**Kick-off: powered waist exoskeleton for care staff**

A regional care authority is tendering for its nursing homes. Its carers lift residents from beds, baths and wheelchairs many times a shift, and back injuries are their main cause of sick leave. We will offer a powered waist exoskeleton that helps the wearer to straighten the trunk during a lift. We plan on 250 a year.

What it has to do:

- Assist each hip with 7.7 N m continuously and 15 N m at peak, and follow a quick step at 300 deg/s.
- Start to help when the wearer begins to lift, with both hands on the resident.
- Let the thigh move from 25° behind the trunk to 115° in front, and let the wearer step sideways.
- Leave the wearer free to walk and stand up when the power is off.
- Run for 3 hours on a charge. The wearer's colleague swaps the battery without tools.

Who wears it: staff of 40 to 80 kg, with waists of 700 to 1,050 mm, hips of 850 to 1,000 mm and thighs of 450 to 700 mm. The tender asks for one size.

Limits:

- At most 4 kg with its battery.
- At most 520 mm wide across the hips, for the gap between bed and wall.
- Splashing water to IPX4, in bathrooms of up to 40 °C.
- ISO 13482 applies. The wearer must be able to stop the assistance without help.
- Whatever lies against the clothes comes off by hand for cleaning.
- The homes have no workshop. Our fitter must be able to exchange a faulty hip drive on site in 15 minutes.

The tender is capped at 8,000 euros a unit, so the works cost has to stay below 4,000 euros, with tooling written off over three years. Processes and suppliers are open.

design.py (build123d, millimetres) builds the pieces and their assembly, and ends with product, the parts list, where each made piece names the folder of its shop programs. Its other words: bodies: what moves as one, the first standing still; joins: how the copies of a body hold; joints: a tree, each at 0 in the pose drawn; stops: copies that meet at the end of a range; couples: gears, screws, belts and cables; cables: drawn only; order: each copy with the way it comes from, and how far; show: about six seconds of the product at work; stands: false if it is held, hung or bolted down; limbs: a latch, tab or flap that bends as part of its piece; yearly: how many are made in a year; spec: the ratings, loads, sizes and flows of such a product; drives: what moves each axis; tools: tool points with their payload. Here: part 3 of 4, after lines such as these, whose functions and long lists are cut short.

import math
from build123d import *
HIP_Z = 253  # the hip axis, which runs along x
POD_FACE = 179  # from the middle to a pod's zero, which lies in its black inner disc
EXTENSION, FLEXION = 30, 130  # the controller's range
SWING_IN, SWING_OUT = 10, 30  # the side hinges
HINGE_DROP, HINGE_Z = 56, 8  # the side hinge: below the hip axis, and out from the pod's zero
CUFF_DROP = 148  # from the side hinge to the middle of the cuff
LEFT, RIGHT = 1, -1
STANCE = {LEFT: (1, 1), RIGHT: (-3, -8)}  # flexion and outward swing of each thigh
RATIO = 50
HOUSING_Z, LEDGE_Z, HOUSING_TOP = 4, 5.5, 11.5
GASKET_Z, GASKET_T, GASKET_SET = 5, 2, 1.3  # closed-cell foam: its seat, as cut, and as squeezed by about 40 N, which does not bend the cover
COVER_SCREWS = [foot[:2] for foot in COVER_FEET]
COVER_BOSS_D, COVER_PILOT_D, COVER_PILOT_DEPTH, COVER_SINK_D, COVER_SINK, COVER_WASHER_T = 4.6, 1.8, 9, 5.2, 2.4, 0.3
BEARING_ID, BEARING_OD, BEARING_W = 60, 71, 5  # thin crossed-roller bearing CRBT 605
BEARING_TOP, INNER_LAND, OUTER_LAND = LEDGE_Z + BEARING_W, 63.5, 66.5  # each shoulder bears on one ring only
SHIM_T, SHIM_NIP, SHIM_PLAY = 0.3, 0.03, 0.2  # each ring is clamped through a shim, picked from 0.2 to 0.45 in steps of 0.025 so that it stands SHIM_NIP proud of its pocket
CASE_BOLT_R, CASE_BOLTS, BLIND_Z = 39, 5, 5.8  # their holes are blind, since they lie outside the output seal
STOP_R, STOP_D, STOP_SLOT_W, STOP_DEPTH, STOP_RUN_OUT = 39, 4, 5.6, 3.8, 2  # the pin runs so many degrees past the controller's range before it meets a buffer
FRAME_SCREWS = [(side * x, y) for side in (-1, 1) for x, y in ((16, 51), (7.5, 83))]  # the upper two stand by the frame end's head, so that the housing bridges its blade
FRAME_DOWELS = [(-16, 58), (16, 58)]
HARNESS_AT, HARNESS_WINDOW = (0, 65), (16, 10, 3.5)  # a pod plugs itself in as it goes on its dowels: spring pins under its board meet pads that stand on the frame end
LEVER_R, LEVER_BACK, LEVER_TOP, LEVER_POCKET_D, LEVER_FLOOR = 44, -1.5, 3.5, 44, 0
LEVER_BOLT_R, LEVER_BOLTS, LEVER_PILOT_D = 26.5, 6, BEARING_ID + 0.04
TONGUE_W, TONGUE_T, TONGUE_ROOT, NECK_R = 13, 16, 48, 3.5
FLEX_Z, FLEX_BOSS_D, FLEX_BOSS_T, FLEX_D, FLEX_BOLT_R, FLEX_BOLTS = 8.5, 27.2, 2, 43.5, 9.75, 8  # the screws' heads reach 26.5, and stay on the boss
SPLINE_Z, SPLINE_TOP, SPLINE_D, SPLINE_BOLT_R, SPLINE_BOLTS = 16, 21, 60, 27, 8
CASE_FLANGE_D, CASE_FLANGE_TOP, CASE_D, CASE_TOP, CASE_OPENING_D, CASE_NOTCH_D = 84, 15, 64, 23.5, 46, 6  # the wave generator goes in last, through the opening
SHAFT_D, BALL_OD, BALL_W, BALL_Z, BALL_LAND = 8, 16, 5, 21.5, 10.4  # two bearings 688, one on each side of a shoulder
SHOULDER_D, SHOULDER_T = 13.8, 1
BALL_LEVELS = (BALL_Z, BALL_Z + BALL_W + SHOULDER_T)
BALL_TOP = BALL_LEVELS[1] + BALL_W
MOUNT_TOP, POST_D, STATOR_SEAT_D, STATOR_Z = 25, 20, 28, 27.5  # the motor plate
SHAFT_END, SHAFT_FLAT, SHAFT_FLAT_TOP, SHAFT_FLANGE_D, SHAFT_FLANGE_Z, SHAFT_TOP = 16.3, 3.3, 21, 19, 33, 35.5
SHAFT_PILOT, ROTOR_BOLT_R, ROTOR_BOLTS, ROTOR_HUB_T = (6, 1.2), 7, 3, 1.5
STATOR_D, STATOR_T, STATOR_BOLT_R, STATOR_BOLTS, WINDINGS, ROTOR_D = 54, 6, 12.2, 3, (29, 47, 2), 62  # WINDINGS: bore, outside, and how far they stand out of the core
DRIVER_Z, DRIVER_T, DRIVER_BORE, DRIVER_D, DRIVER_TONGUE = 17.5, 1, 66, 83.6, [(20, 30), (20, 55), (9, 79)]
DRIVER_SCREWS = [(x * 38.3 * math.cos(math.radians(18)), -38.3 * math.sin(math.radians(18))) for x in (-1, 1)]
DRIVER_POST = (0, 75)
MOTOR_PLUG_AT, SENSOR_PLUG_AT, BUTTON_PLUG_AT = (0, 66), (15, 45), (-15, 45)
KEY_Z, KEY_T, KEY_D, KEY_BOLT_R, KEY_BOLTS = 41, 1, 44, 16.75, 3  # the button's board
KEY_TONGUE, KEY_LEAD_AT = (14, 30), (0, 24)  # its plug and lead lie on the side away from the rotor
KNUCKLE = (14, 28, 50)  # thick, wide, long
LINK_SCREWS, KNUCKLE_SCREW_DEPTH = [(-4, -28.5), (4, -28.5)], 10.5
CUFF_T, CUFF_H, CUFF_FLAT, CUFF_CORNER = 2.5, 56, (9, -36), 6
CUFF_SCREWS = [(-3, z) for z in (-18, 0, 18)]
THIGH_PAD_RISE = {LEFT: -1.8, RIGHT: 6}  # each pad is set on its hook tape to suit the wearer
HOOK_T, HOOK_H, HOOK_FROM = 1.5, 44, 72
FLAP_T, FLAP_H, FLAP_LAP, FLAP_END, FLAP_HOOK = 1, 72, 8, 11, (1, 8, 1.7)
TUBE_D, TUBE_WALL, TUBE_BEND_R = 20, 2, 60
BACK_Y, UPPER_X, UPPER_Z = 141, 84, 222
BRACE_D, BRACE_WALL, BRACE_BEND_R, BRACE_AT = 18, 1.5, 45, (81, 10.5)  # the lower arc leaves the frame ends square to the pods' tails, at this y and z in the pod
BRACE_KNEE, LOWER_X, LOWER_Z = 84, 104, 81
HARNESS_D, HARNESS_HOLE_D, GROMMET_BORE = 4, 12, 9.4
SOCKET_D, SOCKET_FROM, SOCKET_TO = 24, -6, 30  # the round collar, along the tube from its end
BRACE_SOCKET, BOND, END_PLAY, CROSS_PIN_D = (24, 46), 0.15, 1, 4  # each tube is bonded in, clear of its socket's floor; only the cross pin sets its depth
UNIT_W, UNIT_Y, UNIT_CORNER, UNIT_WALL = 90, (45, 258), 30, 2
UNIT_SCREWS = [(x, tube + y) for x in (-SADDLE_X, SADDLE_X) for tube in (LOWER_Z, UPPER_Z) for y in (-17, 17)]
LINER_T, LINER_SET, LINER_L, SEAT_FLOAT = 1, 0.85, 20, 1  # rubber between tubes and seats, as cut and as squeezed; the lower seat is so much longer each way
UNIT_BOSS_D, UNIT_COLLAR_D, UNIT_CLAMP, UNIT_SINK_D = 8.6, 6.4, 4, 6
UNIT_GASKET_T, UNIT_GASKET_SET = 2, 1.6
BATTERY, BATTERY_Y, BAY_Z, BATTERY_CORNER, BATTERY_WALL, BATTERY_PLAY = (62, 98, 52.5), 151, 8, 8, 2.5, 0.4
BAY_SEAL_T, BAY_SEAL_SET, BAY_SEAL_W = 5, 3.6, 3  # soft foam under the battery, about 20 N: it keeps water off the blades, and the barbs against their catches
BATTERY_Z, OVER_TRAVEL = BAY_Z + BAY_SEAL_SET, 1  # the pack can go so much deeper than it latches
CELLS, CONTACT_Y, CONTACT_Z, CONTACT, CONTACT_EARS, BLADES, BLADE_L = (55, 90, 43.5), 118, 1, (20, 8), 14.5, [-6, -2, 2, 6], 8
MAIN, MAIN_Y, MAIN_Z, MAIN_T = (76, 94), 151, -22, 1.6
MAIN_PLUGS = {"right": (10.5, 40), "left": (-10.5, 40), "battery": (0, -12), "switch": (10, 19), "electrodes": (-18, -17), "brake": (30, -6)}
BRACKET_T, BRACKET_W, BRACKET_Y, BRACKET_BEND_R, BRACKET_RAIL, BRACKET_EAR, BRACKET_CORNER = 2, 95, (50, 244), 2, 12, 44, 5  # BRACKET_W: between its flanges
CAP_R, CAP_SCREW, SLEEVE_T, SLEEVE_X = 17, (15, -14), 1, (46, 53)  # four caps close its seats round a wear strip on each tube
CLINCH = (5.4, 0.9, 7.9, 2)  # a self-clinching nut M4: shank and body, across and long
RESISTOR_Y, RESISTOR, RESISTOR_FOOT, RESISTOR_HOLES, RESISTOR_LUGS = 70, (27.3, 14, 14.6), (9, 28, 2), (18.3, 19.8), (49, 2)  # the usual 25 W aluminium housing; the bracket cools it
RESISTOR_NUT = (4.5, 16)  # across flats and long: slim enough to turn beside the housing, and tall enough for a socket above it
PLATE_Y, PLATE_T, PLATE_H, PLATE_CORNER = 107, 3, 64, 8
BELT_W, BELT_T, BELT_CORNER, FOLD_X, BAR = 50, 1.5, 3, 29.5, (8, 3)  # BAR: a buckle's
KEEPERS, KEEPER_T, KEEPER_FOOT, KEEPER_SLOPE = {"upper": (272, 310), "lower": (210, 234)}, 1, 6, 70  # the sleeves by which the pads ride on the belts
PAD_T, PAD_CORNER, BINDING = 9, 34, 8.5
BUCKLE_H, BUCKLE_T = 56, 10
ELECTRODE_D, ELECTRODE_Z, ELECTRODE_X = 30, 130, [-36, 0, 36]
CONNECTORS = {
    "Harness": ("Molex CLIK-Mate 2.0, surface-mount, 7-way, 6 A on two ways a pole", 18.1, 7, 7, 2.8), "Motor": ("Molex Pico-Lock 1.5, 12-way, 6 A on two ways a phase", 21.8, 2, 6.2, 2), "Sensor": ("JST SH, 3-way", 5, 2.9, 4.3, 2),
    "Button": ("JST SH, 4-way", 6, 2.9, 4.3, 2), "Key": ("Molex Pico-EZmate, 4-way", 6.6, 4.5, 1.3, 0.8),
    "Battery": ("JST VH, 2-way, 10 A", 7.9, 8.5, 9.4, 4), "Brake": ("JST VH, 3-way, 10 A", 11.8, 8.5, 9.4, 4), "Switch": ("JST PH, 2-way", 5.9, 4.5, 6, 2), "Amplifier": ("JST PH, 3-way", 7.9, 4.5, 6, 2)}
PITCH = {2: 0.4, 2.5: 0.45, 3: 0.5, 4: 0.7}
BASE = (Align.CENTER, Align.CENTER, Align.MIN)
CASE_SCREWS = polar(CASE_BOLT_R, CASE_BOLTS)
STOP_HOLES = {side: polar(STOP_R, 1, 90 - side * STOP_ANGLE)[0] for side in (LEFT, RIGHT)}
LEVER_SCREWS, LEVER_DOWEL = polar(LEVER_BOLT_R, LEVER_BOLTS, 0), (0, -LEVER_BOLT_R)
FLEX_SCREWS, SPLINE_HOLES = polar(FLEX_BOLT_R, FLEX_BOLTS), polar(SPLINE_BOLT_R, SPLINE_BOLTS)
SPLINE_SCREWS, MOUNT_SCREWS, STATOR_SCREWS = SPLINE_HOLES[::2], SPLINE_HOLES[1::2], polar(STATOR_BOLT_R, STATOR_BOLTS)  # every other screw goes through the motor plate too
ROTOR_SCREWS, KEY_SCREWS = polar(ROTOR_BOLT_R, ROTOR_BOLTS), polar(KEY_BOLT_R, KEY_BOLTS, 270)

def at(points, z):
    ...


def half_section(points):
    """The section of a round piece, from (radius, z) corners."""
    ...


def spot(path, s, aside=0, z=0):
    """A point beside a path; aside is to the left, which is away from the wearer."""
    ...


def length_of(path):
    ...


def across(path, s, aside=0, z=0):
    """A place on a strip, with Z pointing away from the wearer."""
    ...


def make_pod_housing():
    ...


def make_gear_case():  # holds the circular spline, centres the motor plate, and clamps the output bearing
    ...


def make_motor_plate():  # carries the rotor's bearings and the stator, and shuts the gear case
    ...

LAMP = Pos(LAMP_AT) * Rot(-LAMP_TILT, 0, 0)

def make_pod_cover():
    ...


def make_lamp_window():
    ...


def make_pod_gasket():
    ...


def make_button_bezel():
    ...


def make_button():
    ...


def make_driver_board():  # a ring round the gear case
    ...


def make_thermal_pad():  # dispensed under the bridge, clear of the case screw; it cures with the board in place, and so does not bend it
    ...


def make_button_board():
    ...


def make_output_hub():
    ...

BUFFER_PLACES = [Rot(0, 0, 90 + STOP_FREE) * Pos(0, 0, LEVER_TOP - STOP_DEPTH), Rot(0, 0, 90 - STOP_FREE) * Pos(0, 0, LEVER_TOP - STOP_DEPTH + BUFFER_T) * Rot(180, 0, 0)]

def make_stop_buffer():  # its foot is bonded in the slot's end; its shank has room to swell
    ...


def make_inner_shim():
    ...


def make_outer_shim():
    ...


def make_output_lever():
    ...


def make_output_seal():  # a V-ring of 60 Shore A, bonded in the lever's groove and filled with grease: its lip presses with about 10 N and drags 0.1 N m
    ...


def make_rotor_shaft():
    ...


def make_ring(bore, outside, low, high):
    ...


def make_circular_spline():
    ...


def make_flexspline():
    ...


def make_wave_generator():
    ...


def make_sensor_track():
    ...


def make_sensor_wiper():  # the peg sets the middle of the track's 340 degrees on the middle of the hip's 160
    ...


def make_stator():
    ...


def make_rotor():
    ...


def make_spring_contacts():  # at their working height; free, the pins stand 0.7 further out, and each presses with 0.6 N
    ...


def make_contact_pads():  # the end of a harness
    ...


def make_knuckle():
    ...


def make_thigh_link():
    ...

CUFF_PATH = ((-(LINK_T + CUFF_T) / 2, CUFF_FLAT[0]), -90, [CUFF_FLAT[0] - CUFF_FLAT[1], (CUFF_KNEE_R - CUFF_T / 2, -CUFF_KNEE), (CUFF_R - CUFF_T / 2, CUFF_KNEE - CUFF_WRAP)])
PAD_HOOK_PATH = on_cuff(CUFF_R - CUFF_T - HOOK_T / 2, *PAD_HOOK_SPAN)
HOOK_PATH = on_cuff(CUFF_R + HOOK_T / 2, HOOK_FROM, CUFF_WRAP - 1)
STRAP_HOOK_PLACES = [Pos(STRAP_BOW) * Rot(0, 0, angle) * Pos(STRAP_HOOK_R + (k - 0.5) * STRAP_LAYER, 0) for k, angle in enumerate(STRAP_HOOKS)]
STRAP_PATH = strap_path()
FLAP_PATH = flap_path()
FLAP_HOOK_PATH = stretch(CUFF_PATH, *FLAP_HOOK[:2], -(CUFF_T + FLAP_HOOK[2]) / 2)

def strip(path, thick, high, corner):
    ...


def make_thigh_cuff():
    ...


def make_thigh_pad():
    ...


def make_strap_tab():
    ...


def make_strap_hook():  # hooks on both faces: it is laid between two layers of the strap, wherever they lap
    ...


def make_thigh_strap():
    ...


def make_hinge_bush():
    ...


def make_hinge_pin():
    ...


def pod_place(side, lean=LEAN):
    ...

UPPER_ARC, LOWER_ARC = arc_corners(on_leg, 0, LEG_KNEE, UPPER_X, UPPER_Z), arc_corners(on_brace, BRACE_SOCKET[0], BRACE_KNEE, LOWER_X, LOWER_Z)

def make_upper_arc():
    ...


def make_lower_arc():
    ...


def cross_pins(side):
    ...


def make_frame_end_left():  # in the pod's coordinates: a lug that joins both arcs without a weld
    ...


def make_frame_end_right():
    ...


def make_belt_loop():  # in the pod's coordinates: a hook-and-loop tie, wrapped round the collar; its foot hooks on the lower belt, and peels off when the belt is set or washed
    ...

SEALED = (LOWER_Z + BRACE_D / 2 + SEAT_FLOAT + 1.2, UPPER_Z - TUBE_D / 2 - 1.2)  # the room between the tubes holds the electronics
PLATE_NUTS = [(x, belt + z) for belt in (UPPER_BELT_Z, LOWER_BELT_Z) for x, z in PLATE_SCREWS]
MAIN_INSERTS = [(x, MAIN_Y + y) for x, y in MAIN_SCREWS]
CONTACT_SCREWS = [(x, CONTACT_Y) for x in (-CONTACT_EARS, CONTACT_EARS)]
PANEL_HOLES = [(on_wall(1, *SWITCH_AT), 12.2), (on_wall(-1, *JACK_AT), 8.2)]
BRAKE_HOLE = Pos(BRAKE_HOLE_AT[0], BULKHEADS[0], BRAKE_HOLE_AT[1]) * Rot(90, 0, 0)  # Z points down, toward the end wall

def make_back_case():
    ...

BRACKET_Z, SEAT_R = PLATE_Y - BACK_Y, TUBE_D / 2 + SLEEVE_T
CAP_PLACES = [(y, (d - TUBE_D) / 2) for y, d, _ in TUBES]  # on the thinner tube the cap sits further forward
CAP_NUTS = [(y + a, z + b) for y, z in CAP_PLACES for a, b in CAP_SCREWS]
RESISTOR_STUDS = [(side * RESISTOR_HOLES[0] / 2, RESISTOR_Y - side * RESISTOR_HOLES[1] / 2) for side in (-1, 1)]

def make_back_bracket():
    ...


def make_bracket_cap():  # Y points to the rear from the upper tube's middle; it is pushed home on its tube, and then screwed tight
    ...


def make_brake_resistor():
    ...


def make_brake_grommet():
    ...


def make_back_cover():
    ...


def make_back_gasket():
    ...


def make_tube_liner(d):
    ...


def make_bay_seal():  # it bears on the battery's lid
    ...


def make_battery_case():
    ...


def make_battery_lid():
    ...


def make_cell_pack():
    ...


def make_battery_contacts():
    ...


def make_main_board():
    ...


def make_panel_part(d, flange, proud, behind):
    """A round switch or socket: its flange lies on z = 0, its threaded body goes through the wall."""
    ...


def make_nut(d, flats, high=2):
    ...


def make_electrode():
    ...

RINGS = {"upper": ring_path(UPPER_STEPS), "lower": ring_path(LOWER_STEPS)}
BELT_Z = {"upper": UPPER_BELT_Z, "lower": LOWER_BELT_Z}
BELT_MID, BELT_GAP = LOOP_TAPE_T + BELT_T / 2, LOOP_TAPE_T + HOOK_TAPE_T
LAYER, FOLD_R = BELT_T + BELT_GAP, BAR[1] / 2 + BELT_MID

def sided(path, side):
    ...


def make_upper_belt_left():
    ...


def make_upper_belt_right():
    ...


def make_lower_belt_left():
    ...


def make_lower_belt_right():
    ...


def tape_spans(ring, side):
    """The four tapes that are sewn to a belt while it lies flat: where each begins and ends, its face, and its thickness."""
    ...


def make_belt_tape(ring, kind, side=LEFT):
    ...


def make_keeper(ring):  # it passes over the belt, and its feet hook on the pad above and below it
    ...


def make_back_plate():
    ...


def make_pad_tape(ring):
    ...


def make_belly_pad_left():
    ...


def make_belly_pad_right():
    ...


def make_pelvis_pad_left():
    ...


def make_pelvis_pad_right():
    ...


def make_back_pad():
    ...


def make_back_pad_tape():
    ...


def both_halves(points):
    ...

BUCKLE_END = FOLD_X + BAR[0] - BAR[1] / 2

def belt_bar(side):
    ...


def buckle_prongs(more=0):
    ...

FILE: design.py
def make_buckle_socket():
    edge, slot = BUCKLE_H / 2, BELT_W / 2 + 0.5
    with BuildPart() as socket:
        with BuildSketch() as outline:
            Polygon(*both_halves([(-0.5, 9.5), (10.5, 23), (11.5, edge), (4, edge), (-7, 19.5), (-10.5, 19.5), (-20, edge), (-BUCKLE_END, edge), (-BUCKLE_END, slot), (4.5 - FOLD_X, slot)]), align=None)
            fillet(outline.vertices(), 1)
        extrude(amount=BUCKLE_T / 2, both=True)
        with Locations((-10.5, 0, 0)):
            Box(14, 17, BUCKLE_T, mode=Mode.SUBTRACT)
        fillet(socket.edges().filter_by(Axis.Z).filter_by_position(Axis.Y, -9, 9).filter_by_position(Axis.X, -18, -3), 2.5)
        chamfer([e for face in socket.faces().filter_by(Axis.Z) for wire in face.inner_wires() for e in wire.edges()], 1.5)
        extrude(buckle_prongs(0.2), amount=3.2, both=True, mode=Mode.SUBTRACT)
        extrude(belt_bar(RIGHT), amount=edge - 1, both=True)
    return socket.part


def make_buckle_plug():
    edge, slot = BUCKLE_H / 2, BELT_W / 2 + 0.5
    with BuildPart() as plug:
        with BuildSketch() as outline:
            Polygon(*both_halves([(FOLD_X - 7, slot), (BUCKLE_END, slot), (BUCKLE_END, edge), (11.8, edge), (10.8, 22.9), (-0.2, 9.4)]), align=None)
            Polygon(*both_halves([(16.5, 24.5), (14, 24.5), (13, 22), (2, 8.5)]), align=None, mode=Mode.SUBTRACT)
            fillet(outline.vertices(), 0.8)
        extrude(amount=BUCKLE_T / 2, both=True)
        extrude(buckle_prongs(), amount=3, both=True)
        extrude(belt_bar(LEFT), amount=edge - 1, both=True)
    return plug.part


# ---- Standard parts
def make_screw(kind, d, length):
    head, high = {"ISO4762": (1.5 * d + 1, d), "ISO7380": (1.9 * d, 0.55 * d), "ISO7045": (2 * d, 0.8 * d), "TAPPING": (1.9 * d, 0.83 * d), "ISO10642": (2.24 * d, 0)}[kind]
    tip = 0.8 * d if kind == "TAPPING" else 0.12 * d
    crown = [(d / 2, (d - head) / 2), (head / 2, 0), (0, 0)] if kind == "ISO10642" else [(d / 2, 0), (head / 2, 0), *{"ISO4762": [(head / 2, 0.9 * high), (0.45 * head, high)], "ISO7380": [(head / 2, 0.15 * high), (0.4 * head, 0.65 * high), (0.22 * head, high)]}.get(kind, [(head / 2, 0.55 * high), (0.3 * head, high)]), (0, high)]
    with BuildPart() as screw:
        revolve(half_section([(0, -length), (max(d / 2 - tip, 0.2), -length), (d / 2, tip - length), *crown]), Axis.Z)
        with BuildSketch(Plane.XY.offset(high)):
            RegularPolygon(0.36 * d, 6)
        extrude(amount=-0.42 * d, mode=Mode.SUBTRACT)
    return screw.part


def make_dowel(d, length):
    with BuildPart() as dowel:
        Cylinder(d / 2, length, align=BASE)
        chamfer(dowel.edges().filter_by(GeomType.CIRCLE), d / 10)
    return dowel.part


def make_clinch_nut():
    shank, sunk, body, high = CLINCH
    with BuildPart() as nut:
        revolve(half_section([(2, -sunk), (shank / 2, -sunk), (shank / 2, 0), (body / 2, 0), (body / 2, high), (2, high)]), Axis.Z)
    return nut.part


def make_stud(d, length):
    with BuildPart() as stud:
        Cylinder(d / 2, length, align=BASE)
        chamfer(stud.faces().sort_by(Axis.Z)[-1].edges(), 0.12 * d)
    return stud.part


def plug_nose(kind, grip=0):
    """The part of a plug that enters its socket; a rib off the middle keys it."""
    _, wide, thick, deep, _ = CONNECTORS[kind]
    with BuildPart() as nose:
        with BuildSketch(Plane.XY.offset(deep / 3)):
            Rectangle(wide - 1.2 + grip, 0.6 * thick + grip)
            with Locations((wide / 4, 0.3 * thick)):
                Rectangle(0.8, 0.2 * thick)
        extrude(amount=deep - deep / 3)
    return nose.part


def make_socket(kind):
    with BuildPart() as socket:
        Box(*CONNECTORS[kind][1:4], align=BASE)
        add(plug_nose(kind), mode=Mode.SUBTRACT)
    return socket.part


def make_plug(kind):
    _, wide, thick, deep, proud = CONNECTORS[kind]
    with BuildPart() as plug:
        add(plug_nose(kind, 0.04))
        with Locations((0, 0, deep)):
            Box(wide - 0.4, 0.8 * thick, proud, align=BASE)
    return plug.part


def make_grommet():
    bore, body, seat = GROMMET_BORE / 2, HARNESS_HOLE_D / 2 + 0.15, UPPER_Z - SEALED[1] + UNIT_WALL
    with BuildPart() as grommet:
        revolve(half_section([(bore, seat - 5.5), (body - 0.6, seat - 5.5), (body, seat - 4.9), (body, seat), (body + 1.3, seat), (body + 1.3, seat + 1), (bore, seat + 1)]), Axis.Z)
    return grommet.part


# ---- Places
SIDES = (LEFT, RIGHT)
TRUNK = Pos(0, 0, HIP_Z)
POD = {side: pod_place(side) for side in SIDES}
LEVER = {side: pod_place(side, STANCE[side][0]) for side in SIDES}
HINGE = {side: TRUNK * Rot(-STANCE[side][0], 0, 0) * Pos(side * (POD_FACE + HINGE_Z), 0, -HINGE_DROP) for side in SIDES}
THIGH = {side: HINGE[side] * Rot(0, -side * STANCE[side][1], 0) for side in SIDES}
CUFF = {side: THIGH[side] * Pos(0, 0, -CUFF_DROP) * Rot(0, 90 - 90 * side, 0) for side in SIDES}  # the right one is the left one upside down
UNIT = TRUNK * Plane((0, BACK_Y, 0), x_dir=(-1, 0, 0), z_dir=(0, 1, 0)).location
BELT = {ring: TRUNK * Pos(0, 0, z) for ring, z in BELT_Z.items()}
BUCKLE = {ring: BELT[ring] * Pos(spot(path, length_of(path), BELT_MID + FOLD_R)) * Rot(90, 0, 0) for ring, path in RINGS.items()}

BOTH_SIDES = {ring: [place, place * Rot(0, 180, 0)] for ring, place in BELT.items()}  # what is alike on both sides lies upside down on the right
BACK_SKIN_Y = PLATE_Y - PLATE_T - BELT_GAP - PAD_T
OVER = Rot(180, 0, 0)


def in_pods(points, z, places=POD, turn=Location()):
    return [places[side] * Pos(x, y, z) * turn for side in SIDES for x, y in points]


def lying(kind, xy, z, mouth):
    """The place of a side-entry socket on a board; mouth: the angle at which it faces."""
    return Pos(*xy, z) * Rot(0, 0, mouth + 90) * Rot(90, 0, 0) * Pos(0, 0, -CONNECTORS[kind][3] / 2)


def on_flanges(points, out):
    """Places on both flanges of the bracket, so far out from their inner faces, with Z pointing out."""
    return [UNIT * Pos(side * (BRACKET_W / 2 + out), y, z) * Plane((0, 0, 0), x_dir=(0, side, 0), z_dir=(side, 0, 0)).location for side in SIDES for y, z in points]


BOARD_TOP, MAIN_TOP = DRIVER_Z + DRIVER_T, MAIN_Z + MAIN_T
ON_MAIN = {name: (x, MAIN_Y + y) for name, (x, y) in MAIN_PLUGS.items()}
SOCKETS = {
    "Harness": [UNIT * Pos(*ON_MAIN[name], MAIN_TOP) for name in ("left", "right")],
    "Motor": [POD[side] * lying("Motor", MOTOR_PLUG_AT, BOARD_TOP + CONNECTORS["Motor"][2] / 2, -90) for side in SIDES],
    "Sensor": in_pods([SENSOR_PLUG_AT], BOARD_TOP), "Button": in_pods([BUTTON_PLUG_AT], BOARD_TOP), "Key": in_pods([KEY_LEAD_AT], KEY_Z + KEY_T),
    **{kind: [UNIT * Pos(*ON_MAIN[name], MAIN_TOP)] for kind, name in (("Battery", "battery"), ("Brake", "brake"), ("Switch", "switch"), ("Amplifier", "electrodes"))}}


if __name__ == "__main__":
    AXIS = [(0, 0)]
    battery = UNIT * Pos(0, BATTERY_Y, BATTERY_Z)
    switch, jack = (UNIT * place for place, _ in PANEL_HOLES)

    def copies(piece, places):
        return [place * piece for place in places]

    def on_tube(y, x):
        return [UNIT * Pos(side * x, y, 0) * Rot(0, side * 90, 0) for side in SIDES]

    assembly = Compound(children=[
        TRUNK * make_upper_arc(),  # Upper arc-1
        TRUNK * make_lower_arc(),  # Lower arc-1
        POD[LEFT] * make_frame_end_left(),  # Frame end left-1
        POD[RIGHT] * make_frame_end_right(),  # Frame end right-1
        *copies(make_dowel(CROSS_PIN_D, SOCKET_D), [POD[side] * place * Pos(0, 0, -SOCKET_D / 2) for side in SIDES for place in cross_pins(side)]),  # Cross pin
        *copies(make_contact_pads(), in_pods([HARNESS_AT], 0)),  # Contact pads
        *copies(make_pod_housing(), POD.values()),  # Pod housing
        *copies(make_gear_case(), POD.values()),  # Gear case
        *copies(make_motor_plate(), POD.values()),  # Motor plate
        *copies(make_output_hub(), LEVER.values()),  # Output hub
        *copies(make_output_lever(), LEVER.values()),  # Output lever
        *copies(make_ring(BEARING_ID + 5.6, BEARING_OD, LEDGE_Z, BEARING_TOP), POD.values()),  # Output bearing outer ring
        *copies(make_ring(BEARING_ID, BEARING_ID + 5.4, LEDGE_Z, BEARING_TOP), LEVER.values()),  # Output bearing inner ring
        *copies(make_outer_shim(), in_pods(AXIS, BEARING_TOP)),  # Outer shim
        *copies(make_inner_shim(), in_pods(AXIS, LEDGE_Z - SHIM_T, LEVER)),  # Inner shim
        *copies(make_stop_buffer(), [lever * place for lever in LEVER.values() for place in BUFFER_PLACES]),  # Stop buffer
        *copies(make_output_seal(), LEVER.values()),  # Output seal
        *copies(make_circular_spline(), POD.values()),  # Circular spline
        *copies(make_flexspline(), LEVER.values()),  # Flexspline
        *copies(make_wave_generator(), POD.values()),  # Wave generator
        *copies(make_sensor_track(), POD.values()),  # Angle sensor track
        *copies(make_sensor_wiper(), LEVER.values()),  # Angle sensor wiper
        *copies(make_rotor_shaft(), POD.values()),  # Rotor shaft
        *copies(make_ring(SHAFT_D + 2.7, BALL_OD, 0, BALL_W), [POD[side] * Pos(0, 0, z) for side in SIDES for z in BALL_LEVELS]),  # Rotor bearing outer ring
        *copies(make_ring(SHAFT_D, SHAFT_D + 2.6, 0, BALL_W), [POD[side] * Pos(0, 0, z) for side in SIDES for z in BALL_LEVELS]),  # Rotor bearing inner ring
        *copies(make_ring(SHAFT_D + 0.05, 10, 0, SHOULDER_T), in_pods(AXIS, BALL_Z + BALL_W)),  # Bearing spacer
        *copies(make_stator(), POD.values()),  # Motor stator
        *copies(make_rotor(), POD.values()),  # Motor rotor
        *copies(make_driver_board(), in_pods(AXIS, DRIVER_Z)),  # Driver board
        *copies(make_thermal_pad(), POD.values()),  # Thermal pad
        *copies(make_spring_contacts(), in_pods([HARNESS_AT], 0)),  # Spring contacts
        *copies(make_pod_gasket(), in_pods(AXIS, GASKET_Z - (GASKET_T - GASKET_SET) / 2)),  # Pod gasket
        *copies(make_pod_cover(), POD.values()),  # Pod cover
        *copies(make_lamp_window(), [place * LAMP for place in POD.values()]),  # Lamp window
        *copies(make_button_bezel(), POD.values()),  # Button bezel
        *copies(make_button(), POD.values()),  # Button
        *copies(make_button_board(), in_pods(AXIS, KEY_Z)),  # Button board
        *copies(make_dowel(STOP_D, 14), [POD[side] * Pos(*STOP_HOLES[side], LEVER_TOP - STOP_DEPTH + 0.4) for side in SIDES]),  # Stop pin
        *copies(make_dowel(STOP_D, 6), [POD[side] * Pos(*STOP_HOLES[-side], LEDGE_Z) for side in SIDES]),  # Blanking pin
        *copies(make_dowel(3, 8), in_pods([LEVER_DOWEL], LEVER_BACK, LEVER)),  # Lever dowel
        *copies(make_dowel(3, 10), in_pods(FRAME_DOWELS, -1)),  # Frame dowel
        *copies(make_screw("ISO10642", 4, 12), in_pods(FRAME_SCREWS, LEVER_BACK, turn=OVER)),  # Frame screw
        *copies(make_screw("ISO7380", 3, 6), in_pods(CASE_SCREWS, CASE_FLANGE_TOP)),  # Case screw
        *copies(make_screw("ISO10642", 3, 6), in_pods(SPLINE_SCREWS, CASE_TOP)),  # Spline screw
        *copies(make_screw("ISO7380", 3, 8), in_pods(MOUNT_SCREWS, MOUNT_TOP)),  # Motor plate screw
        *copies(make_screw("ISO7045", 2, 10), in_pods(STATOR_SCREWS, STATOR_Z + STATOR_T)),  # Stator screw
        *copies(make_screw("ISO4762", 4, 8), in_pods(FLEX_SCREWS, FLEX_Z + FLEX_BOSS_T, LEVER)),  # Flexspline screw
        *copies(make_screw("ISO10642", 3, 10), in_pods(LEVER_SCREWS, LEVER_BACK, LEVER, OVER)),  # Lever screw
        *copies(make_screw("ISO7380", 2.5, 4), in_pods(ROTOR_SCREWS, SHAFT_TOP + ROTOR_HUB_T)),  # Rotor screw
        *copies(make_ring(3.2, 9, 0, 0.8), in_pods(AXIS, SPLINE_Z - 0.8)),  # Shaft washer
        *copies(make_screw("ISO7380", 3, 6), in_pods(AXIS, SPLINE_Z - 0.8, turn=OVER)),  # Shaft screw
        *copies(make_ring(2.7, 5, CASE_FLANGE_TOP, DRIVER_Z), in_pods(DRIVER_SCREWS, 0)),  # Short spacer
        *copies(make_ring(2.7, 5, HOUSING_TOP, DRIVER_Z), in_pods([DRIVER_POST], 0)),  # Long spacer
        *copies(make_screw("ISO7380", 2.5, 10), in_pods(DRIVER_SCREWS + [DRIVER_POST], DRIVER_Z + DRIVER_T)),  # Driver screw
        *copies(make_screw("ISO7045", 2, 4), in_pods(KEY_SCREWS, KEY_Z, turn=OVER)),  # Button screw
        *copies(make_ring(2.2, 5, 0, COVER_WASHER_T), in_pods(COVER_SCREWS, HOUSING_Z + COVER_SINK, turn=OVER)),  # Sealing washer
        *copies(make_screw("TAPPING", 2.2, 13), in_pods(COVER_SCREWS, HOUSING_Z + COVER_SINK - COVER_WASHER_T, turn=OVER)),  # Cover screw
        *copies(make_hinge_bush(), [HINGE[side] * Rot(turn, 0, 0) * Pos(0, 0, TONGUE_W / 2) for side in SIDES for turn in (90, -90)]),  # Hinge bush
        *copies(make_hinge_pin(), [THIGH[side] * Rot(90, 0, 0) * Pos(0, 0, -KNUCKLE[1] / 2) for side in SIDES]),  # Hinge pin
        *copies(make_knuckle(), [THIGH[side] * Rot(0, 0, 90 - 90 * side) for side in SIDES]),  # Knuckle
        *copies(make_thigh_link(), [THIGH[side] * Plane.YZ.location for side in SIDES]),  # Thigh link
        *copies(make_screw("ISO10642", 3, 10), [THIGH[side] * Location((-side * KNUCKLE[0] / 2, side * y, z), (0, -90 * side, 0)) for side in SIDES for y, z in LINK_SCREWS]),  # Link screw
        *copies(make_thigh_cuff(), CUFF.values()),  # Thigh cuff
        *copies(make_screw("ISO7380", 3, 6), [CUFF[side] * across(CUFF_PATH, CUFF_FLAT[0] - y, -CUFF_T / 2, z) * OVER for side in SIDES for y, z in CUFF_SCREWS]),  # Cuff screw
        *copies(make_thigh_pad(), [CUFF[side] * Pos(0, 0, side * THIGH_PAD_RISE[side]) for side in SIDES]),  # Thigh pad
        *copies(strip(FLAP_PATH, FLAP_T, FLAP_H, 3), [CUFF[side] * Pos(0, 0, side * THIGH_PAD_RISE[side]) for side in SIDES]),  # Thigh flap
        *copies(strip(FLAP_HOOK_PATH, FLAP_HOOK[2], HOOK_H, 1), CUFF.values()),  # Flap tape
        *copies(strip(HOOK_PATH, HOOK_T, HOOK_H, 4), CUFF.values()),  # Hook tape
        *copies(strip(PAD_HOOK_PATH, HOOK_T, HOOK_H, 4), CUFF.values()),  # Thigh pad tape
        *copies(make_strap_hook(), [cuff * place for cuff in CUFF.values() for place in STRAP_HOOK_PLACES]),  # Strap hook
        *copies(make_thigh_strap(), CUFF.values()),  # Thigh strap
        *copies(make_strap_tab(), CUFF.values()),  # Strap tab
        UNIT * make_back_case(),  # Back case-1
        UNIT * make_back_cover(),  # Back cover-1
        UNIT * Pos(0, 0, -UNIT_GASKET_T / 2) * make_back_gasket(),  # Back gasket-1
        *copies(make_tube_liner(TUBE_D), on_tube(UPPER_Z, (UNIT_W - LINER_L) / 2)),  # Upper liner
        *copies(make_tube_liner(BRACE_D), on_tube(LOWER_Z, (UNIT_W - LINER_L) / 2)),  # Lower liner
        *copies(make_ring(3, 4, -6, 0), [UNIT * Pos(p) for p in at(UNIT_SCREWS, 0)]),  # Small insert
        *copies(make_ring(3, 4, -4, 0), [UNIT * Pos(p) for p in at(MAIN_INSERTS, MAIN_Z)]),  # Board insert
        *copies(make_screw("ISO4762", 3, 10), [UNIT * Pos(p) for p in at(UNIT_SCREWS, UNIT_CLAMP)]),  # Back screw
        UNIT * Pos(0, MAIN_Y, MAIN_Z) * make_main_board(),  # Main board-1
        *copies(make_screw("ISO7380", 3, 5), [UNIT * Pos(p) for p in at(MAIN_INSERTS, MAIN_Z + MAIN_T)]),  # Board screw
        switch * make_panel_part(12, 15, 3.5, 16),  # Power switch-1
        switch * Pos(0, 0, -UNIT_WALL - 2) * make_nut(12, 14),  # Switch nut-1
        jack * make_panel_part(8, 11, 20, 12),  # Electrode socket-1
        jack * Pos(0, 0, -UNIT_WALL - 2) * make_nut(8, 10),  # Socket nut-1
        UNIT * Pos(0, CONTACT_Y, 0) * make_battery_contacts(),  # Battery contacts-1
        *copies(make_screw("TAPPING", 2.2, 6.5), [UNIT * Pos(p) * OVER for p in at(CONTACT_SCREWS, CONTACT_Z - 1.6)]),  # Contact screw
        UNIT * Pos(0, BATTERY_Y, BAY_Z - (BAY_SEAL_T - BAY_SEAL_SET) / 2) * make_bay_seal(),  # Bay seal-1
        battery * make_battery_case(),  # Battery case-1
        battery * make_battery_lid(),  # Battery lid-1
        battery * make_cell_pack(),  # Cell pack-1
        UNIT * make_back_bracket(),  # Back bracket-1
        *copies(make_clinch_nut(), [UNIT * Pos(p) for p in at(PLATE_NUTS, BRACKET_Z + BRACKET_T)] + [place * OVER for place in on_flanges(CAP_NUTS, 0)]),  # Clinch nut
        *copies(make_ring(TUBE_D, TUBE_D + 2 * SLEEVE_T, *SLEEVE_X), on_tube(UPPER_Z, 0)),  # Upper wear strip
        *copies(make_ring(BRACE_D, BRACE_D + 2 * SLEEVE_T, *SLEEVE_X), on_tube(LOWER_Z, 0)),  # Lower wear strip
        *copies(make_bracket_cap(), on_flanges(CAP_PLACES, BRACKET_T)),  # Bracket cap
        *copies(make_screw("ISO7380", 4, 6), on_flanges(CAP_NUTS, 2 * BRACKET_T)),  # Bracket screw
        UNIT * Pos(0, RESISTOR_Y, BRACKET_Z + BRACKET_T) * make_brake_resistor(),  # Brake resistor-1
        *copies(make_stud(3, 8), [UNIT * Pos(p) for p in at(RESISTOR_STUDS, BRACKET_Z)]),  # Resistor stud
        *copies(make_nut(3, *RESISTOR_NUT), [UNIT * Pos(p) for p in at(RESISTOR_STUDS, BRACKET_Z + BRACKET_T + RESISTOR_FOOT[2])]),  # Resistor nut
        UNIT * BRAKE_HOLE * make_brake_grommet(),  # Brake grommet-1
        *copies(make_back_plate(), BELT.values()),  # Back plate
        *copies(make_screw("ISO7380", 4, 8), [UNIT * Pos(p) * OVER for p in at(PLATE_NUTS, BRACKET_Z - PLATE_T)]),  # Plate screw
        *copies(make_back_pad(), BELT.values()),  # Back pad
        *copies(make_back_pad_tape(), BELT.values()),  # Back pad tape
        BELT["upper"] * make_upper_belt_left(),  # Upper belt left-1
        BELT["upper"] * make_upper_belt_right(),  # Upper belt right-1
        BELT["lower"] * make_lower_belt_left(),  # Lower belt left-1
        BELT["lower"] * make_lower_belt_right(),  # Lower belt right-1
        *copies(make_belt_tape("upper", "outer loop"), BOTH_SIDES["upper"]),  # Upper outer loop tape
        *copies(make_belt_tape("upper", "inner loop"), BOTH_SIDES["upper"]),  # Upper inner loop tape
        *copies(make_belt_tape("upper", "spare hook"), BOTH_SIDES["upper"]),  # Upper spare hook tape
        *copies(make_belt_tape("upper", "tail hook"), BOTH_SIDES["upper"]),  # Upper tail hook tape
        *copies(make_belt_tape("lower", "outer loop"), BOTH_SIDES["lower"]),  # Lower outer loop tape
        *copies(make_belt_tape("lower", "inner loop"), BOTH_SIDES["lower"]),  # Lower inner loop tape
        *copies(make_belt_tape("lower", "spare hook"), BOTH_SIDES["lower"]),  # Lower spare hook tape
        BELT["lower"] * make_belt_tape("lower", "tail hook", LEFT),  # Lower left tail hook tape-1
        BELT["lower"] * make_belt_tape("lower", "tail hook", RIGHT),  # Lower right tail hook tape-1
        *copies(make_pad_tape("upper"), BOTH_SIDES["upper"]),  # Belly pad tape
        *copies(make_pad_tape("lower"), BOTH_SIDES["lower"]),  # Pelvis pad tape
        *copies(make_keeper("upper"), BOTH_SIDES["upper"]),  # Belly pad keeper
        *copies(make_keeper("lower"), BOTH_SIDES["lower"]),  # Pelvis pad keeper
        *copies(make_buckle_socket(), BUCKLE.values()),  # Buckle socket
        *copies(make_buckle_plug(), BUCKLE.values()),  # Buckle plug
        BELT["upper"] * make_belly_pad_left(),  # Belly pad left-1
        BELT["upper"] * make_belly_pad_right(),  # Belly pad right-1
        BELT["lower"] * make_pelvis_pad_left(),  # Pelvis pad left-1
        BELT["lower"] * make_pelvis_pad_right(),  # Pelvis pad right-1
        *copies(make_belt_loop(), POD.values()),  # Belt loop
        *copies(make_electrode(), [TRUNK * Pos(x, BACK_SKIN_Y, ELECTRODE_Z) * Rot(-90, 0, 0) for x in ELECTRODE_X]),  # Electrode
        TRUNK * Pos(0, BACK_Y, UPPER_Z) * OVER * make_grommet(),  # Grommet-1
        *copies(make_socket("Harness"), SOCKETS["Harness"]),  # Harness socket
        *copies(make_plug("Harness"), SOCKETS["Harness"]),  # Harness plug
        *copies(make_socket("Motor"), SOCKETS["Motor"]),  # Motor socket
        *copies(make_plug("Motor"), SOCKETS["Motor"]),  # Motor plug
        *copies(make_socket("Sensor"), SOCKETS["Sensor"]),  # Sensor socket
        *copies(make_plug("Sensor"), SOCKETS["Sensor"]),  # Sensor plug
        *copies(make_socket("Button"), SOCKETS["Button"]),  # Button socket
        *copies(make_plug("Button"), SOCKETS["Button"]),  # Button plug
        *copies(make_socket("Key"), SOCKETS["Key"]),  # Key socket
        *copies(make_plug("Key"), SOCKETS["Key"]),  # Key plug
        *copies(make_socket("Battery"), SOCKETS["Battery"]),  # Battery socket
        *copies(make_plug("Battery"), SOCKETS["Battery"]),  # Battery plug
        *copies(make_socket("Brake"), SOCKETS["Brake"]),  # Brake socket
        *copies(make_plug("Brake"), SOCKETS["Brake"]),  # Brake plug
        *copies(make_socket("Switch"), SOCKETS["Switch"]),  # Switch socket
        *copies(make_plug("Switch"), SOCKETS["Switch"]),  # Switch plug
        *copies(make_socket("Amplifier"), SOCKETS["Amplifier"]),  # Amplifier socket
        *copies(make_plug("Amplifier"), SOCKETS["Amplifier"]),  # Amplifier plug
    ])


# ---- The product
NAME = {LEFT: "left", RIGHT: "right"}
FRONT, REAR, UP, DOWN = (0, -1, 0), (0, 1, 0), (0, 0, 1), (0, 0, -1)
WHITE, GLOSS, BLACK, CLOTH, STRAP = "#f4f4f1 paint", "#f4f4f1 plastic", "#1b1b1d anodised", "#19191b fabric", "#2b2a2b leather"
HOOKED = "glue"  # hook and loop, which peels off by hand
BEDDED = "glue"  # held by its screws, and bedded in a sealant that parts
LATCHED = "press"
HEAT_SET = "press"  # an insert is melted in


def of(side, after=0, **counts):
    """The copies on one side, for pieces that come so many to a side, after so many other copies."""
    return [f"{name.replace('_', ' ')}-{after + k + 1 + count * (side == RIGHT)}" for name, count in counts.items() for k in range(count)]


def one(side, name):
    return f"{name}-{1 + (side == RIGHT)}"


def every(name, count):
    return [f"{name}-{k + 1}" for k in range(count)]


def point(place, *xyz):
    return [round(v, 3) for v in (place * Pos(*xyz)).position]


def way(place, *xyz):
    return [round(v, 5) for v in ((place * Pos(*xyz)).position - place.position).normalized()]


def put(copies, source=None, travel=60, **more):
    return {"put": [copies] if isinstance(copies, str) else copies, **({"from": list(source), "travel": travel} if source else {}), **more}


def plug_in(kind, k=0):
    return put(f"{kind} plug-{k + 1}", way(SOCKETS[kind][k], 0, 0, 1), CONNECTORS[kind][3] + 5)


def made(name, material, finish, **more):
    return {name: {"folder": name.lower().replace(" ", "_"), "material": material, "finish": finish, **more}}


def bought(name, what, material=None, finish=None, grams=None, **more):
    given = {"material": material, "finish": finish, "grams": grams, **more}
    return {name: {"bought": what, **{key: value for key, value in given.items() if value}}}


def thread(male, d, pitch, xy, top, bottom):
    return {"male": male, "d": d, "pitch": pitch, "from": [*xy, top], "to": [*xy, bottom]}


REDUCER = "strain wave reducer set, flat cup, size 17, ratio 50"
MOTOR = "frameless flat brushless motor 62 x 12, 24 V, 65 W peak, 0.075 N m/A, 0.32 ohm, with Hall sensors"
SENSOR = "sealed hollow-shaft potentiometer 10k, 60 x 48 x 4.5, 340 degrees, with lug, drive peg and lead"
CROSSED = "crossed roller bearing CRBT 605, 60 x 71 x 5"
SIDE_RELEASE = "side-release buckle for 50 mm webbing"
TAPES = {**{f"{ring.title()} {kind} tape": (ring, kind, LEFT) for ring in RINGS for kind in tape_spans(ring, LEFT) if (ring, kind) != ("lower", "tail hook")},
         **{f"Lower {name} tail hook tape": ("lower", "tail hook", side) for side, name in NAME.items()}}
PIECES = [
    made("Upper arc", "aluminium 6061-T4", WHITE), made("Lower arc", "aluminium 6061-T4", WHITE), made("Frame end left", "aluminium 6061-T6", WHITE), made("Frame end right", "aluminium 6061-T6", WHITE),
    made("Pod housing", "aluminium 6061-T6", BLACK), made("Gear case", "aluminium 7075-T6", "aluminium"), made("Output hub", "aluminium 7075-T6", "aluminium"),
    made("Output lever", "aluminium 7075-T6", BLACK), made("Motor plate", "aluminium 7075-T6", "aluminium"), made("Rotor shaft", "stainless steel 303", "stainless steel"),
    made("Output seal", "rubber NBR", "black rubber"), made("Lamp window", "PC", "#8f9092 plastic"),
    made("Driver board", "FR4", "green plastic"), made("Button board", "FR4", "green plastic"), made("Main board", "FR4", "green plastic"),
    made("Pod gasket", "foam", "black rubber"), made("Pod cover", "PC-ABS", GLOSS), made("Button bezel", "aluminium 6061-T6", BLACK), made("Button", "silicone", "#b9b9bb plastic"),
    made("Knuckle", "aluminium 7075-T6", BLACK), made("Thigh link", "aluminium 7075-T6", BLACK), made("Thigh cuff", "aluminium 7075-T6", "#262525 paint"),
    made("Thigh pad", "foam", CLOTH), made("Strap tab", "fabric", CLOTH),
    made("Back case", "PC-ABS V0", GLOSS), made("Back cover", "PC-ABS V0", GLOSS), made("Back gasket", "silicone", "black rubber"), made("Bay seal", "foam", "black rubber"),
    made("Battery case", "PC-ABS V0", GLOSS), made("Battery lid", "PC-ABS V0", "white plastic"),
    made("Back plate", "aluminium 6061-T6", BLACK), made("Back bracket", "aluminium 5052-H32", BLACK), made("Bracket cap", "aluminium 5052-H32", BLACK),
    made("Inner shim", "stainless steel 304", "stainless steel"), made("Outer shim", "stainless steel 304", "stainless steel"), made("Stop buffer", "TPU", "black plastic"), made("Hinge pin", "stainless steel 420", "blackened steel"),
    *(made(name, "leather", STRAP) for name in ("Upper belt left", "Upper belt right", "Lower belt left", "Lower belt right")),  # washable artificial leather
    *(made(name, "foam", CLOTH) for name in ("Back pad", "Belly pad left", "Belly pad right", "Pelvis pad left", "Pelvis pad right")),  # pressed between two layers of loop fabric
    bought("Output bearing outer ring", CROSSED, "steel", "steel", 20), bought("Output bearing inner ring", CROSSED, "steel", "steel", 18),
    bought("Circular spline", REDUCER, "steel", "steel", 47, threads=[thread(False, 3, PITCH[3], xy, SPLINE_TOP, SPLINE_Z) for xy in SPLINE_HOLES]),
    bought("Flexspline", REDUCER, "steel", "steel", 14), bought("Wave generator", REDUCER, "steel", "steel", 39),
    bought("Motor stator", MOTOR, "steel", "copper", 88), bought("Motor rotor", MOTOR, "steel", "blackened steel", 58),
    bought("Angle sensor track", SENSOR, "PBT-GF30", "blue plastic", 4), bought("Angle sensor wiper", SENSOR, "PBT-GF30", "black plastic", 3),
    bought("Rotor bearing outer ring", "BEARING 688"), bought("Rotor bearing inner ring", "BEARING 688"),
    bought("Bearing spacer", "ground inner-ring spacer 8 x 10 x 1", "steel", "steel", 0.2),
    bought("Stop pin", "hardened and ground dowel pin ISO 8734 4 m6 x 14", "stainless steel 420", "steel", 1.4),
    bought("Blanking pin", "ISO2338 4x6"), bought("Lever dowel", "ISO2338 3x8"), bought("Frame dowel", "ISO2338 3x10"), bought("Cross pin", "ISO2338 4x24", "stainless steel 304"), bought("Sealing washer", "NYLON M2"),
    bought("Hinge bush", "flanged plain bush 6 x 8 x 7, PTFE on bronze, 140 MPa", "bronze", "dark grey plastic", 1.6),
    # All screws are stainless. Liquid threadlocker cracks PC-ABS: the back, board, plate, bracket and button screws and the resistor's studs come with a dry nylon patch and get no liquid, nor do the self-tappers.
    # The others sit in metal only and are set with medium threadlocker, cured before the pod's cover goes on; the frame and lever screws, which come after it, get a plastic-safe one that also seals their holes
    *(bought(name, size, "stainless steel 304", "blackened steel") for name, size in (("Frame screw", "ISO10642 M4x12"), ("Lever screw", "ISO10642 M3x10"), ("Link screw", "ISO10642 M3x10"), ("Cuff screw", "ISO7380 M3x6"))),
    *(bought(name, size, "stainless steel 304") for name, size in (("Case screw", "ISO7380 M3x6"), ("Spline screw", "ISO10642 M3x6"), ("Flexspline screw", "ISO4762 M4x8"), ("Rotor screw", "ISO7380 M2.5x4"), ("Shaft screw", "ISO7380 M3x6"),
                                            ("Motor plate screw", "ISO7380 M3x8"), ("Stator screw", "ISO7045 M2x10"), ("Driver screw", "ISO7380 M2.5x10"), ("Button screw", "ISO7045 M2x4"), ("Cover screw", "TAPPING 2.2x13"),
                                            ("Back screw", "ISO4762 M3x10"), ("Board screw", "ISO7380 M3x5"), ("Contact screw", "TAPPING 2.2x6.5"), ("Plate screw", "ISO7380 M4x8"), ("Bracket screw", "ISO7380 M4x6"))),
    bought("Small insert", "INSERT M3x6"), bought("Board insert", "INSERT M3x4"), bought("Clinch nut", "CLINCH M4"), bought("Resistor stud", "STUD M3x8"), bought("Shaft washer", "large washer ISO 7093 M3", "stainless steel 304", "steel", 0.3),
    bought("Short spacer", "nylon spacer 2.7 x 5 x 2.5", "PA6", "white plastic", 0.1), bought("Long spacer", "nylon spacer 2.7 x 5 x 6", "PA6", "white plastic", 0.1),
    bought("Power switch", "sealed latching push switch 12 mm, IP67, 36 V 2 A", "stainless steel 304", "steel", 7, threads=[thread(True, 12, 0.75, (0, 0), 0, -8)]),
    bought("Switch nut", "panel nut M12 x 0.75", "brass C360", "steel", 1, threads=[thread(False, 12, 0.75, (0, 0), 2, 0)]),
    bought("Electrode socket", "keyed M8 panel socket, 3-way, IP67, with the electrode lead's plug", "brass C360", "black plastic", 7, threads=[thread(True, 8, 0.5, (0, 0), 0, -8)]),
    bought("Socket nut", "panel nut M8 x 0.5", "brass C360", "steel", 0.6, threads=[thread(False, 8, 0.5, (0, 0), 2, 0)]),
    bought("Brake resistor", "wirewound resistor 5.6 ohm 25 W in an aluminium housing, ten times that for 1 s", "aluminium", "aluminium", 14),
    bought("Resistor nut", "hexagon spacer nut M3 x 16, 4.5 across flats, tapped through", "stainless steel 303", "steel", 1.4, threads=[thread(False, 3, PITCH[3], (0, 0), RESISTOR_NUT[1], 0)]),
    bought("Brake grommet", "sleeve grommet 6 x 3.6, potted round the wires", "rubber EPDM", "black rubber", 0.1),
    bought("Thermal pad", "two-part silicone gap filler, 3.5 W/m K, insulating, cured in place as a thermal pad", "silicone", "blue rubber", 2.8),
    bought("Spring contacts", "spring-pin connector, surface-mount, 2 x 4 at 2.54, 3 A a pin, 8.2 high with 1.4 of stroke", "PA6", "black plastic", 0.8),
    bought("Contact pads", "sealed pad connector for spring pins, 2 x 4 at 2.54, 3 A a pad, with its lead", "PA6", "black plastic", 1.5),
    bought("Battery contacts", "blade battery connector, 4-way, 30 V 10 A", "PBT-GF30", "black plastic", 3),
    bought("Cell pack", "lithium-polymer battery 6S 22.2 V 2.5 Ah, 10 A, with protection circuit, thermistor and blade socket", "aluminium", "silver plastic", 375),
    *(bought(f"{kind} {half}", f"{what} {series}", "PA6", "#eeeade plastic", round(wide * thick * deep / 2000 + 0.05, 2))
      for kind, (series, wide, thick, deep, _) in CONNECTORS.items() for half, what in (("socket", "board header"), ("plug", "crimp plug"))),
    bought("Grommet", "sleeve grommet 12 x 9.4, potted round the cables", "rubber EPDM", "black rubber", 0.4),
    bought("Electrode", "adhesive gel electrode 30 mm with snap clip", "foam", "white plastic", 2),
    bought("Buckle socket", SIDE_RELEASE, "acetal (POM)", "#232325 plastic", 14), bought("Buckle plug", SIDE_RELEASE, "acetal (POM)", "#232325 plastic", 12),

    bought("Thigh strap", f"ribbed webbing 40 x 2 with a loop pile on both faces, cut to {round(length_of(STRAP_PATH), -1):.0f}", "fabric", CLOTH, 32),
    bought("Strap hook", "tape with hooks on both faces, 38 wide", "fabric", CLOTH, 0.8), bought("Belt loop", "back-to-back hook-and-loop tie 6 x 1.5", "fabric", CLOTH, 1),
    *(bought(name, "self-adhesive hook tape 44 wide", "fabric", "#111112 fabric", 2) for name in ("Hook tape", "Thigh pad tape")),
    *(bought(name, f"sew-on {kind.split()[1]} tape, cut from 50 wide", "fabric", "#111112 fabric", round((last - first) * 0.014, 1))
      for name, (ring, kind, side) in TAPES.items() for first, last, _, _ in [tape_spans(ring, side)[kind]]),
    *(bought(name, "iron-on hook tape 30 wide", "fabric", CLOTH, 1.3) for name in ("Belly pad tape", "Pelvis pad tape")),
    bought("Back pad tape", "self-adhesive hook tape 18 wide", "fabric", CLOTH, 1.5),
    bought("Thigh flap", "washable cloth 1 thick with a loop back, cut to 92 x 72 and bound", "fabric", CLOTH, 3.3),
    bought("Flap tape", "self-adhesive hook tape 44 wide, cut to 7", "fabric", "#111112 fabric", 0.3),
    bought("Belly pad keeper", "webbing strap 40 x 1 with hook ends", "fabric", CLOTH, 2), bought("Pelvis pad keeper", "webbing strap 25 x 1 with hook ends", "fabric", CLOTH, 1.3),
    *(bought(name, "self-adhesive EPDM strip 20 x 1, wrapped round the tube", "rubber EPDM", "black rubber", 1.4) for name in ("Upper liner", "Lower liner")),
    *(bought(name, "self-adhesive nylon wear tape 7 x 1, wrapped round the tube", "PA6", "black plastic", 0.4) for name in ("Upper wear strip", "Lower wear strip")),
]

bodies, joints, drives, couples, stops, joins, pods, legs, belts, cables = {"trunk": ["Upper arc-1"]}, [], [], [], [], [], [], [], [], []
for side, name in NAME.items():
    flexion, swing = STANCE[side]
    outside, inside, rear, below = (side, 0, 0), (-side, 0, 0), way(HINGE[side], 0, 1, 0), way(THIGH[side], 0, 0, -1)
    medial, front = way(THIGH[side], -side, 0, 0), way(THIGH[side], 0, -1, 0)
    part = lambda piece: one(side, piece)
    bodies[f"{name} lever"] = of(side, Output_lever=1, Output_hub=1, Output_bearing_inner_ring=1, Inner_shim=1, Output_seal=1, Stop_buffer=2, Flexspline=1, Angle_sensor_wiper=1, Lever_dowel=1, Flexspline_screw=FLEX_BOLTS, Lever_screw=LEVER_BOLTS, Hinge_bush=2)
    bodies[f"{name} rotor"] = of(side, Rotor_shaft=1, Motor_rotor=1, Wave_generator=1, Rotor_bearing_inner_ring=2, Bearing_spacer=1, Rotor_screw=ROTOR_BOLTS, Shaft_washer=1, Shaft_screw=1)
    bodies[f"{name} thigh"] = of(side, Knuckle=1, Hinge_pin=1, Thigh_link=1, Link_screw=2, Thigh_cuff=1, Cuff_screw=3, Thigh_pad=1, Thigh_flap=1, Flap_tape=1, Thigh_pad_tape=1, Hook_tape=1, Thigh_strap=1, Strap_hook=2, Strap_tab=1)
    joints += [
        {"name": f"{name} hip", "type": "hinge", "on": "trunk", "moves": f"{name} lever", "at": point(POD[side], 0, 0, LEDGE_Z + BEARING_W / 2), "axis": [-1, 0, 0], "range": [-EXTENSION - flexion, FLEXION - flexion]},
        {"name": f"{name} motor", "type": "hinge", "on": "trunk", "moves": f"{name} rotor", "at": point(POD[side], 0, 0, (BALL_Z + BALL_TOP) / 2), "axis": [-1, 0, 0]},
        # The side hinge is passive. The wearer's thigh moves and holds it; taken off, the leg swings out until it hangs
        {"name": f"{name} side hinge", "type": "hinge", "on": f"{name} lever", "moves": f"{name} thigh", "at": point(HINGE[side], 0, 0, 0), "axis": way(HINGE[side], 0, -side, 0), "range": [-SWING_IN - swing, SWING_OUT - swing], "holds_by": "load"},
    ]
    buffers = of(side, Stop_buffer=2)
    stops += [{"joint": f"{name} hip", "at": end + more, "between": [buffer, part("Stop pin")]} for end, more, buffer in zip(joints[-3]["range"], (-STOP_RUN_OUT, STOP_RUN_OUT), buffers[::-side])]
    stops += [{"joint": f"{name} side hinge", "at": end, "between": [part("Knuckle"), part("Output lever")]} for end in joints[-1]["range"]]
    # 0.23 N m rated (3.1 A) and 0.45 N m peak (6 A) at the motor, through 50:1 at 70%, less 0.1 N m for the seal: 8.0 and 15.6 N m. At 300 deg/s the motor makes 19.6 V of the
    # pack's 22.2, so it keeps up with a quick step. Each pod draws 3.5 A at most, which gives the peak up to 165 deg/s and 9.7 N m at 300.
    # No brake, so that the wearer can move with the power off: freely up to 430 deg/s, where the rail's clamp begins
    drives.append({"joint": f"{name} hip", "by": [part("Motor stator"), part("Motor rotor")], "rated": 7.7, "peak": 15, "speed": 300, "brake": False})
    couples.append({"follows": f"{name} motor", "drive": f"{name} hip", "ratio": -RATIO, "between": [part("Wave generator"), part("Flexspline")], "unit": True})
    joins += [[part(a), part(b), how] for a, b, how in (
        ("Stop pin", "Pod housing", "press"), ("Blanking pin", "Pod housing", "press"), ("Button bezel", "Pod cover", "glue"), ("Button", "Button bezel", "glue"), ("Lamp window", "Pod cover", "glue"),
        ("Thermal pad", "Pod housing", "glue"), ("Lever dowel", "Output lever", "press"), ("Output seal", "Output lever", "glue"), ("Hinge pin", "Knuckle", "press"),
        ("Thigh pad tape", "Thigh cuff", "glue"), ("Thigh pad", "Thigh pad tape", HOOKED), ("Thigh flap", "Thigh pad", "glue"), ("Flap tape", "Thigh cuff", "glue"), ("Thigh flap", "Flap tape", HOOKED), ("Hook tape", "Thigh cuff", "glue"), ("Thigh strap", "Hook tape", HOOKED), ("Strap tab", "Thigh strap", "sew"),
        ("Belt loop", "Lower outer loop tape", HOOKED), ("Belly pad tape", "Upper outer loop tape", HOOKED), ("Pelvis pad tape", "Lower outer loop tape", HOOKED),
        ("Thigh strap", "Thigh link", "tie"))]  # folded through the slot and hooked back on itself
    joins += [[dowel, part("Pod housing"), "press"] for dowel in of(side, Frame_dowel=2)] + [[bush, part("Output lever"), "press"] for bush in of(side, Hinge_bush=2)]
    joins += [[hook, part("Thigh strap"), HOOKED] for hook in of(side, Strap_hook=2)] + [[buffer, part("Output lever"), "glue"] for buffer in buffers]
    lug = f"Frame end {name}-1"
    joins += [[lug, "Upper arc-1", "glue"], [lug, "Lower arc-1", "glue"], *([pin, lug, "press"] for pin in of(side, Cross_pin=2)), [lug, part("Pod housing"), BEDDED], [part("Contact pads"), lug, "glue"]]
    for ring, pad in (("upper", "Belly pad"), ("lower", "Pelvis pad")):
        strap, cushioned = f"{ring.title()} belt {name}-1", f"{pad} {name}-1"
        tapes = [part(tape) if f" {name} " not in tape else f"{tape}-1" for tape, (on, _, _) in TAPES.items() if on == ring and f" {NAME[-side]} " not in tape]
        joins += [[tape, strap, "sew"] for tape in tapes] + [[part(f"{pad} tape"), cushioned, "glue"], [part(f"{pad} keeper"), cushioned, HOOKED]]
        outward = way(across(sided(RINGS[ring], side), sum(KEEPERS[ring]) / 2), 0, 0, side)
        belts += [{"group": f"{name} {ring} belt", "steps": [put(strap), *(put(tape, UP, 55) for tape in tapes)]}, put(f"@{name} {ring} belt", in_place="threaded"),  # all is sewn before it is threaded
                  {"group": f"{name} {pad.lower()}", "steps": [put(cushioned), put(part(f"{pad} tape"), outside, 30), put(part(f"{pad} keeper"), outward, 20)]},
                  put(f"@{name} {pad.lower()}", in_place="threaded")]
    joins += [[part(f"{kind} socket"), part("Button board" if kind == "Key" else "Driver board"), "solder"] for kind in ("Motor", "Sensor", "Button", "Key")] + [[part("Spring contacts"), part("Driver board"), "solder"]]
    balls = list(zip(of(side, Rotor_bearing_outer_ring=2), of(side, Rotor_bearing_inner_ring=2)))
    bushes = of(side, Hinge_bush=2)
    pods += [
        {"group": f"{name} gear case", "steps": [put(part("Gear case")), put(part("Circular spline"), inside, 20), put(of(side, Spline_screw=len(SPLINE_SCREWS)), outside, 15)]},
        {"group": f"{name} input", "steps": [
            put(part("Motor plate")), put(list(balls[1]), outside, 15), put(part("Rotor shaft"), outside, 30), put(part("Bearing spacer"), inside, 20), put(list(balls[0]), inside, 20),
            put(part("Wave generator"), inside, 20), put(part("Shaft washer"), inside, 15), put(part("Shaft screw"), inside, 20)]},
        {"group": f"{name} output", "steps": [
            put(part("Output hub")), put(of(side, Output_bearing_outer_ring=1, Output_bearing_inner_ring=1), inside, 15), put(part("Outer shim"), outside, 15),
            put(part("Flexspline"), outside, 15), put(of(side, Flexspline_screw=FLEX_BOLTS), outside, 25), put(of(side, Angle_sensor_track=1, Angle_sensor_wiper=1), outside, 15)]},
        {"group": f"{name} key", "steps": [put(part("Button board")), put(part("Key socket"), outside, 10), put(part("Key plug"), outside, 10)]},
        {"group": f"{name} cover", "steps": [
            put(part("Pod cover")), put(part("Button bezel"), outside, 15), put(part("Lamp window"), way(POD[side] * LAMP, 0, 0, 1), 10), put(part("Button"), inside, 50), put(f"@{name} key", inside, 50), put(of(side, Button_screw=KEY_BOLTS), inside, 50)]},
        {"group": f"{name} driver", "steps": [
            put(part("Driver board")), put(part("Spring contacts"), inside, 15), put(of(side, Motor_socket=1, Sensor_socket=1, Button_socket=1), outside, 15)]},
        {"group": f"{name} lever", "steps": [put(part("Output lever")), put(part("Lever dowel"), outside, 15), put(part("Output seal"), outside, 15), put(buffers, outside, 15), put(bushes[0], front, 12), put(bushes[1], rear, 12)]},
        {"group": f"{name} pod", "steps": [
            put(part("Pod housing")), put(of(side, Stop_pin=1, Blanking_pin=1, Frame_dowel=2), inside, 20), put(f"@{name} output", outside, 20),
            put(f"@{name} gear case", outside, 20), put(of(side, Case_screw=CASE_BOLTS), outside, 25),  # the splines are meshed in view, and greased
            put(f"@{name} input", outside, 20), put(of(side, Motor_plate_screw=len(MOUNT_SCREWS)), outside, 25),  # the wave generator goes in last, turned slowly
            put(of(side, Short_spacer=2, Long_spacer=1), outside, 25), put(part("Thermal pad"), outside, 25), put(f"@{name} driver", outside, 30), put(of(side, Driver_screw=3), outside, 30), plug_in("Sensor", side == RIGHT),
            put(part("Motor stator"), outside, 20), put(of(side, Stator_screw=STATOR_BOLTS), outside, 20), put(part("Motor rotor"), outside, 20), put(of(side, Rotor_screw=ROTOR_BOLTS), outside, 10),
            *(plug_in(kind, side == RIGHT) for kind in ("Motor", "Button")),  # the button lead is plugged with the cover held above the pod
            put(part("Pod gasket"), outside, 40), put(f"@{name} cover", outside, 45), put(of(side, Sealing_washer=len(COVER_SCREWS)), inside, 10), put(of(side, Cover_screw=len(COVER_SCREWS)), inside, 25),
            put(part("Inner shim"), inside, 10), put(f"@{name} lever", inside, 20), put(of(side, Lever_screw=LEVER_BOLTS), inside, 20)]},
        put(part("Contact pads"), outside, 30), put(f"@{name} pod", outside, 30), put(of(side, Frame_screw=len(FRAME_SCREWS)), inside, 35)]
    legs += [
        {"group": f"{name} strap", "steps": [put(part("Thigh strap")), put(part("Strap tab"), front, 15)]},
        {"group": f"{name} thigh pad", "steps": [put(part("Thigh pad")), put(part("Thigh flap"), medial, 20)]},
        {"group": f"{name} leg", "steps": [
            put(part("Knuckle")), put(part("Thigh link"), below, 30), put(of(side, Link_screw=2), medial, 15), put(part("Thigh cuff"), medial, 15), put(of(side, Cuff_screw=3), medial, 15),
            put(part("Flap tape"), medial, 15), put(part("Thigh pad tape"), rear, 30), put(f"@{name} thigh pad", rear, 30), put(part("Hook tape"), front, 20), put(f"@{name} strap", in_place="threaded"), put(of(side, Strap_hook=2), below, 45)]},
        put(f"@{name} leg", below, 25), put(part("Hinge pin"), rear, 40)]


def cable(d, finish, *parts):
    """A cable on the trunk; each part is a place and the (point, direction) pairs in its coordinates."""
    return {"d": d, "finish": finish, "through": [["trunk", point(place, *xyz), way(place, *heading)] for place, stations in parts for xyz, heading in stations]}


def up_the_tube(side):
    """Stations along the middle of the upper arc, at both ends of each bend."""
    corners, stations = UPPER_ARC[::side][:4], []
    for a, b, c in zip(corners, corners[1:], corners[2:]):
        before, after = (b - a).normalized(), (c - b).normalized()
        tangent = TUBE_BEND_R * math.tan(math.radians(before.get_angle(after)) / 2)
        stations += [(b - before * tangent, before), (b + after * tangent, after)]
    mouth = Vector(side * (HARNESS_D / 2 + 0.1), BACK_Y, UPPER_Z + 5)
    return stations + [(mouth + Vector(side * HARNESS_BEND, 0, 0), (-side, 0, 0)), (mouth + Vector(0, 0, -HARNESS_BEND), DOWN), (mouth + Vector(0, 0, -HARNESS_BEND - 5), DOWN)]
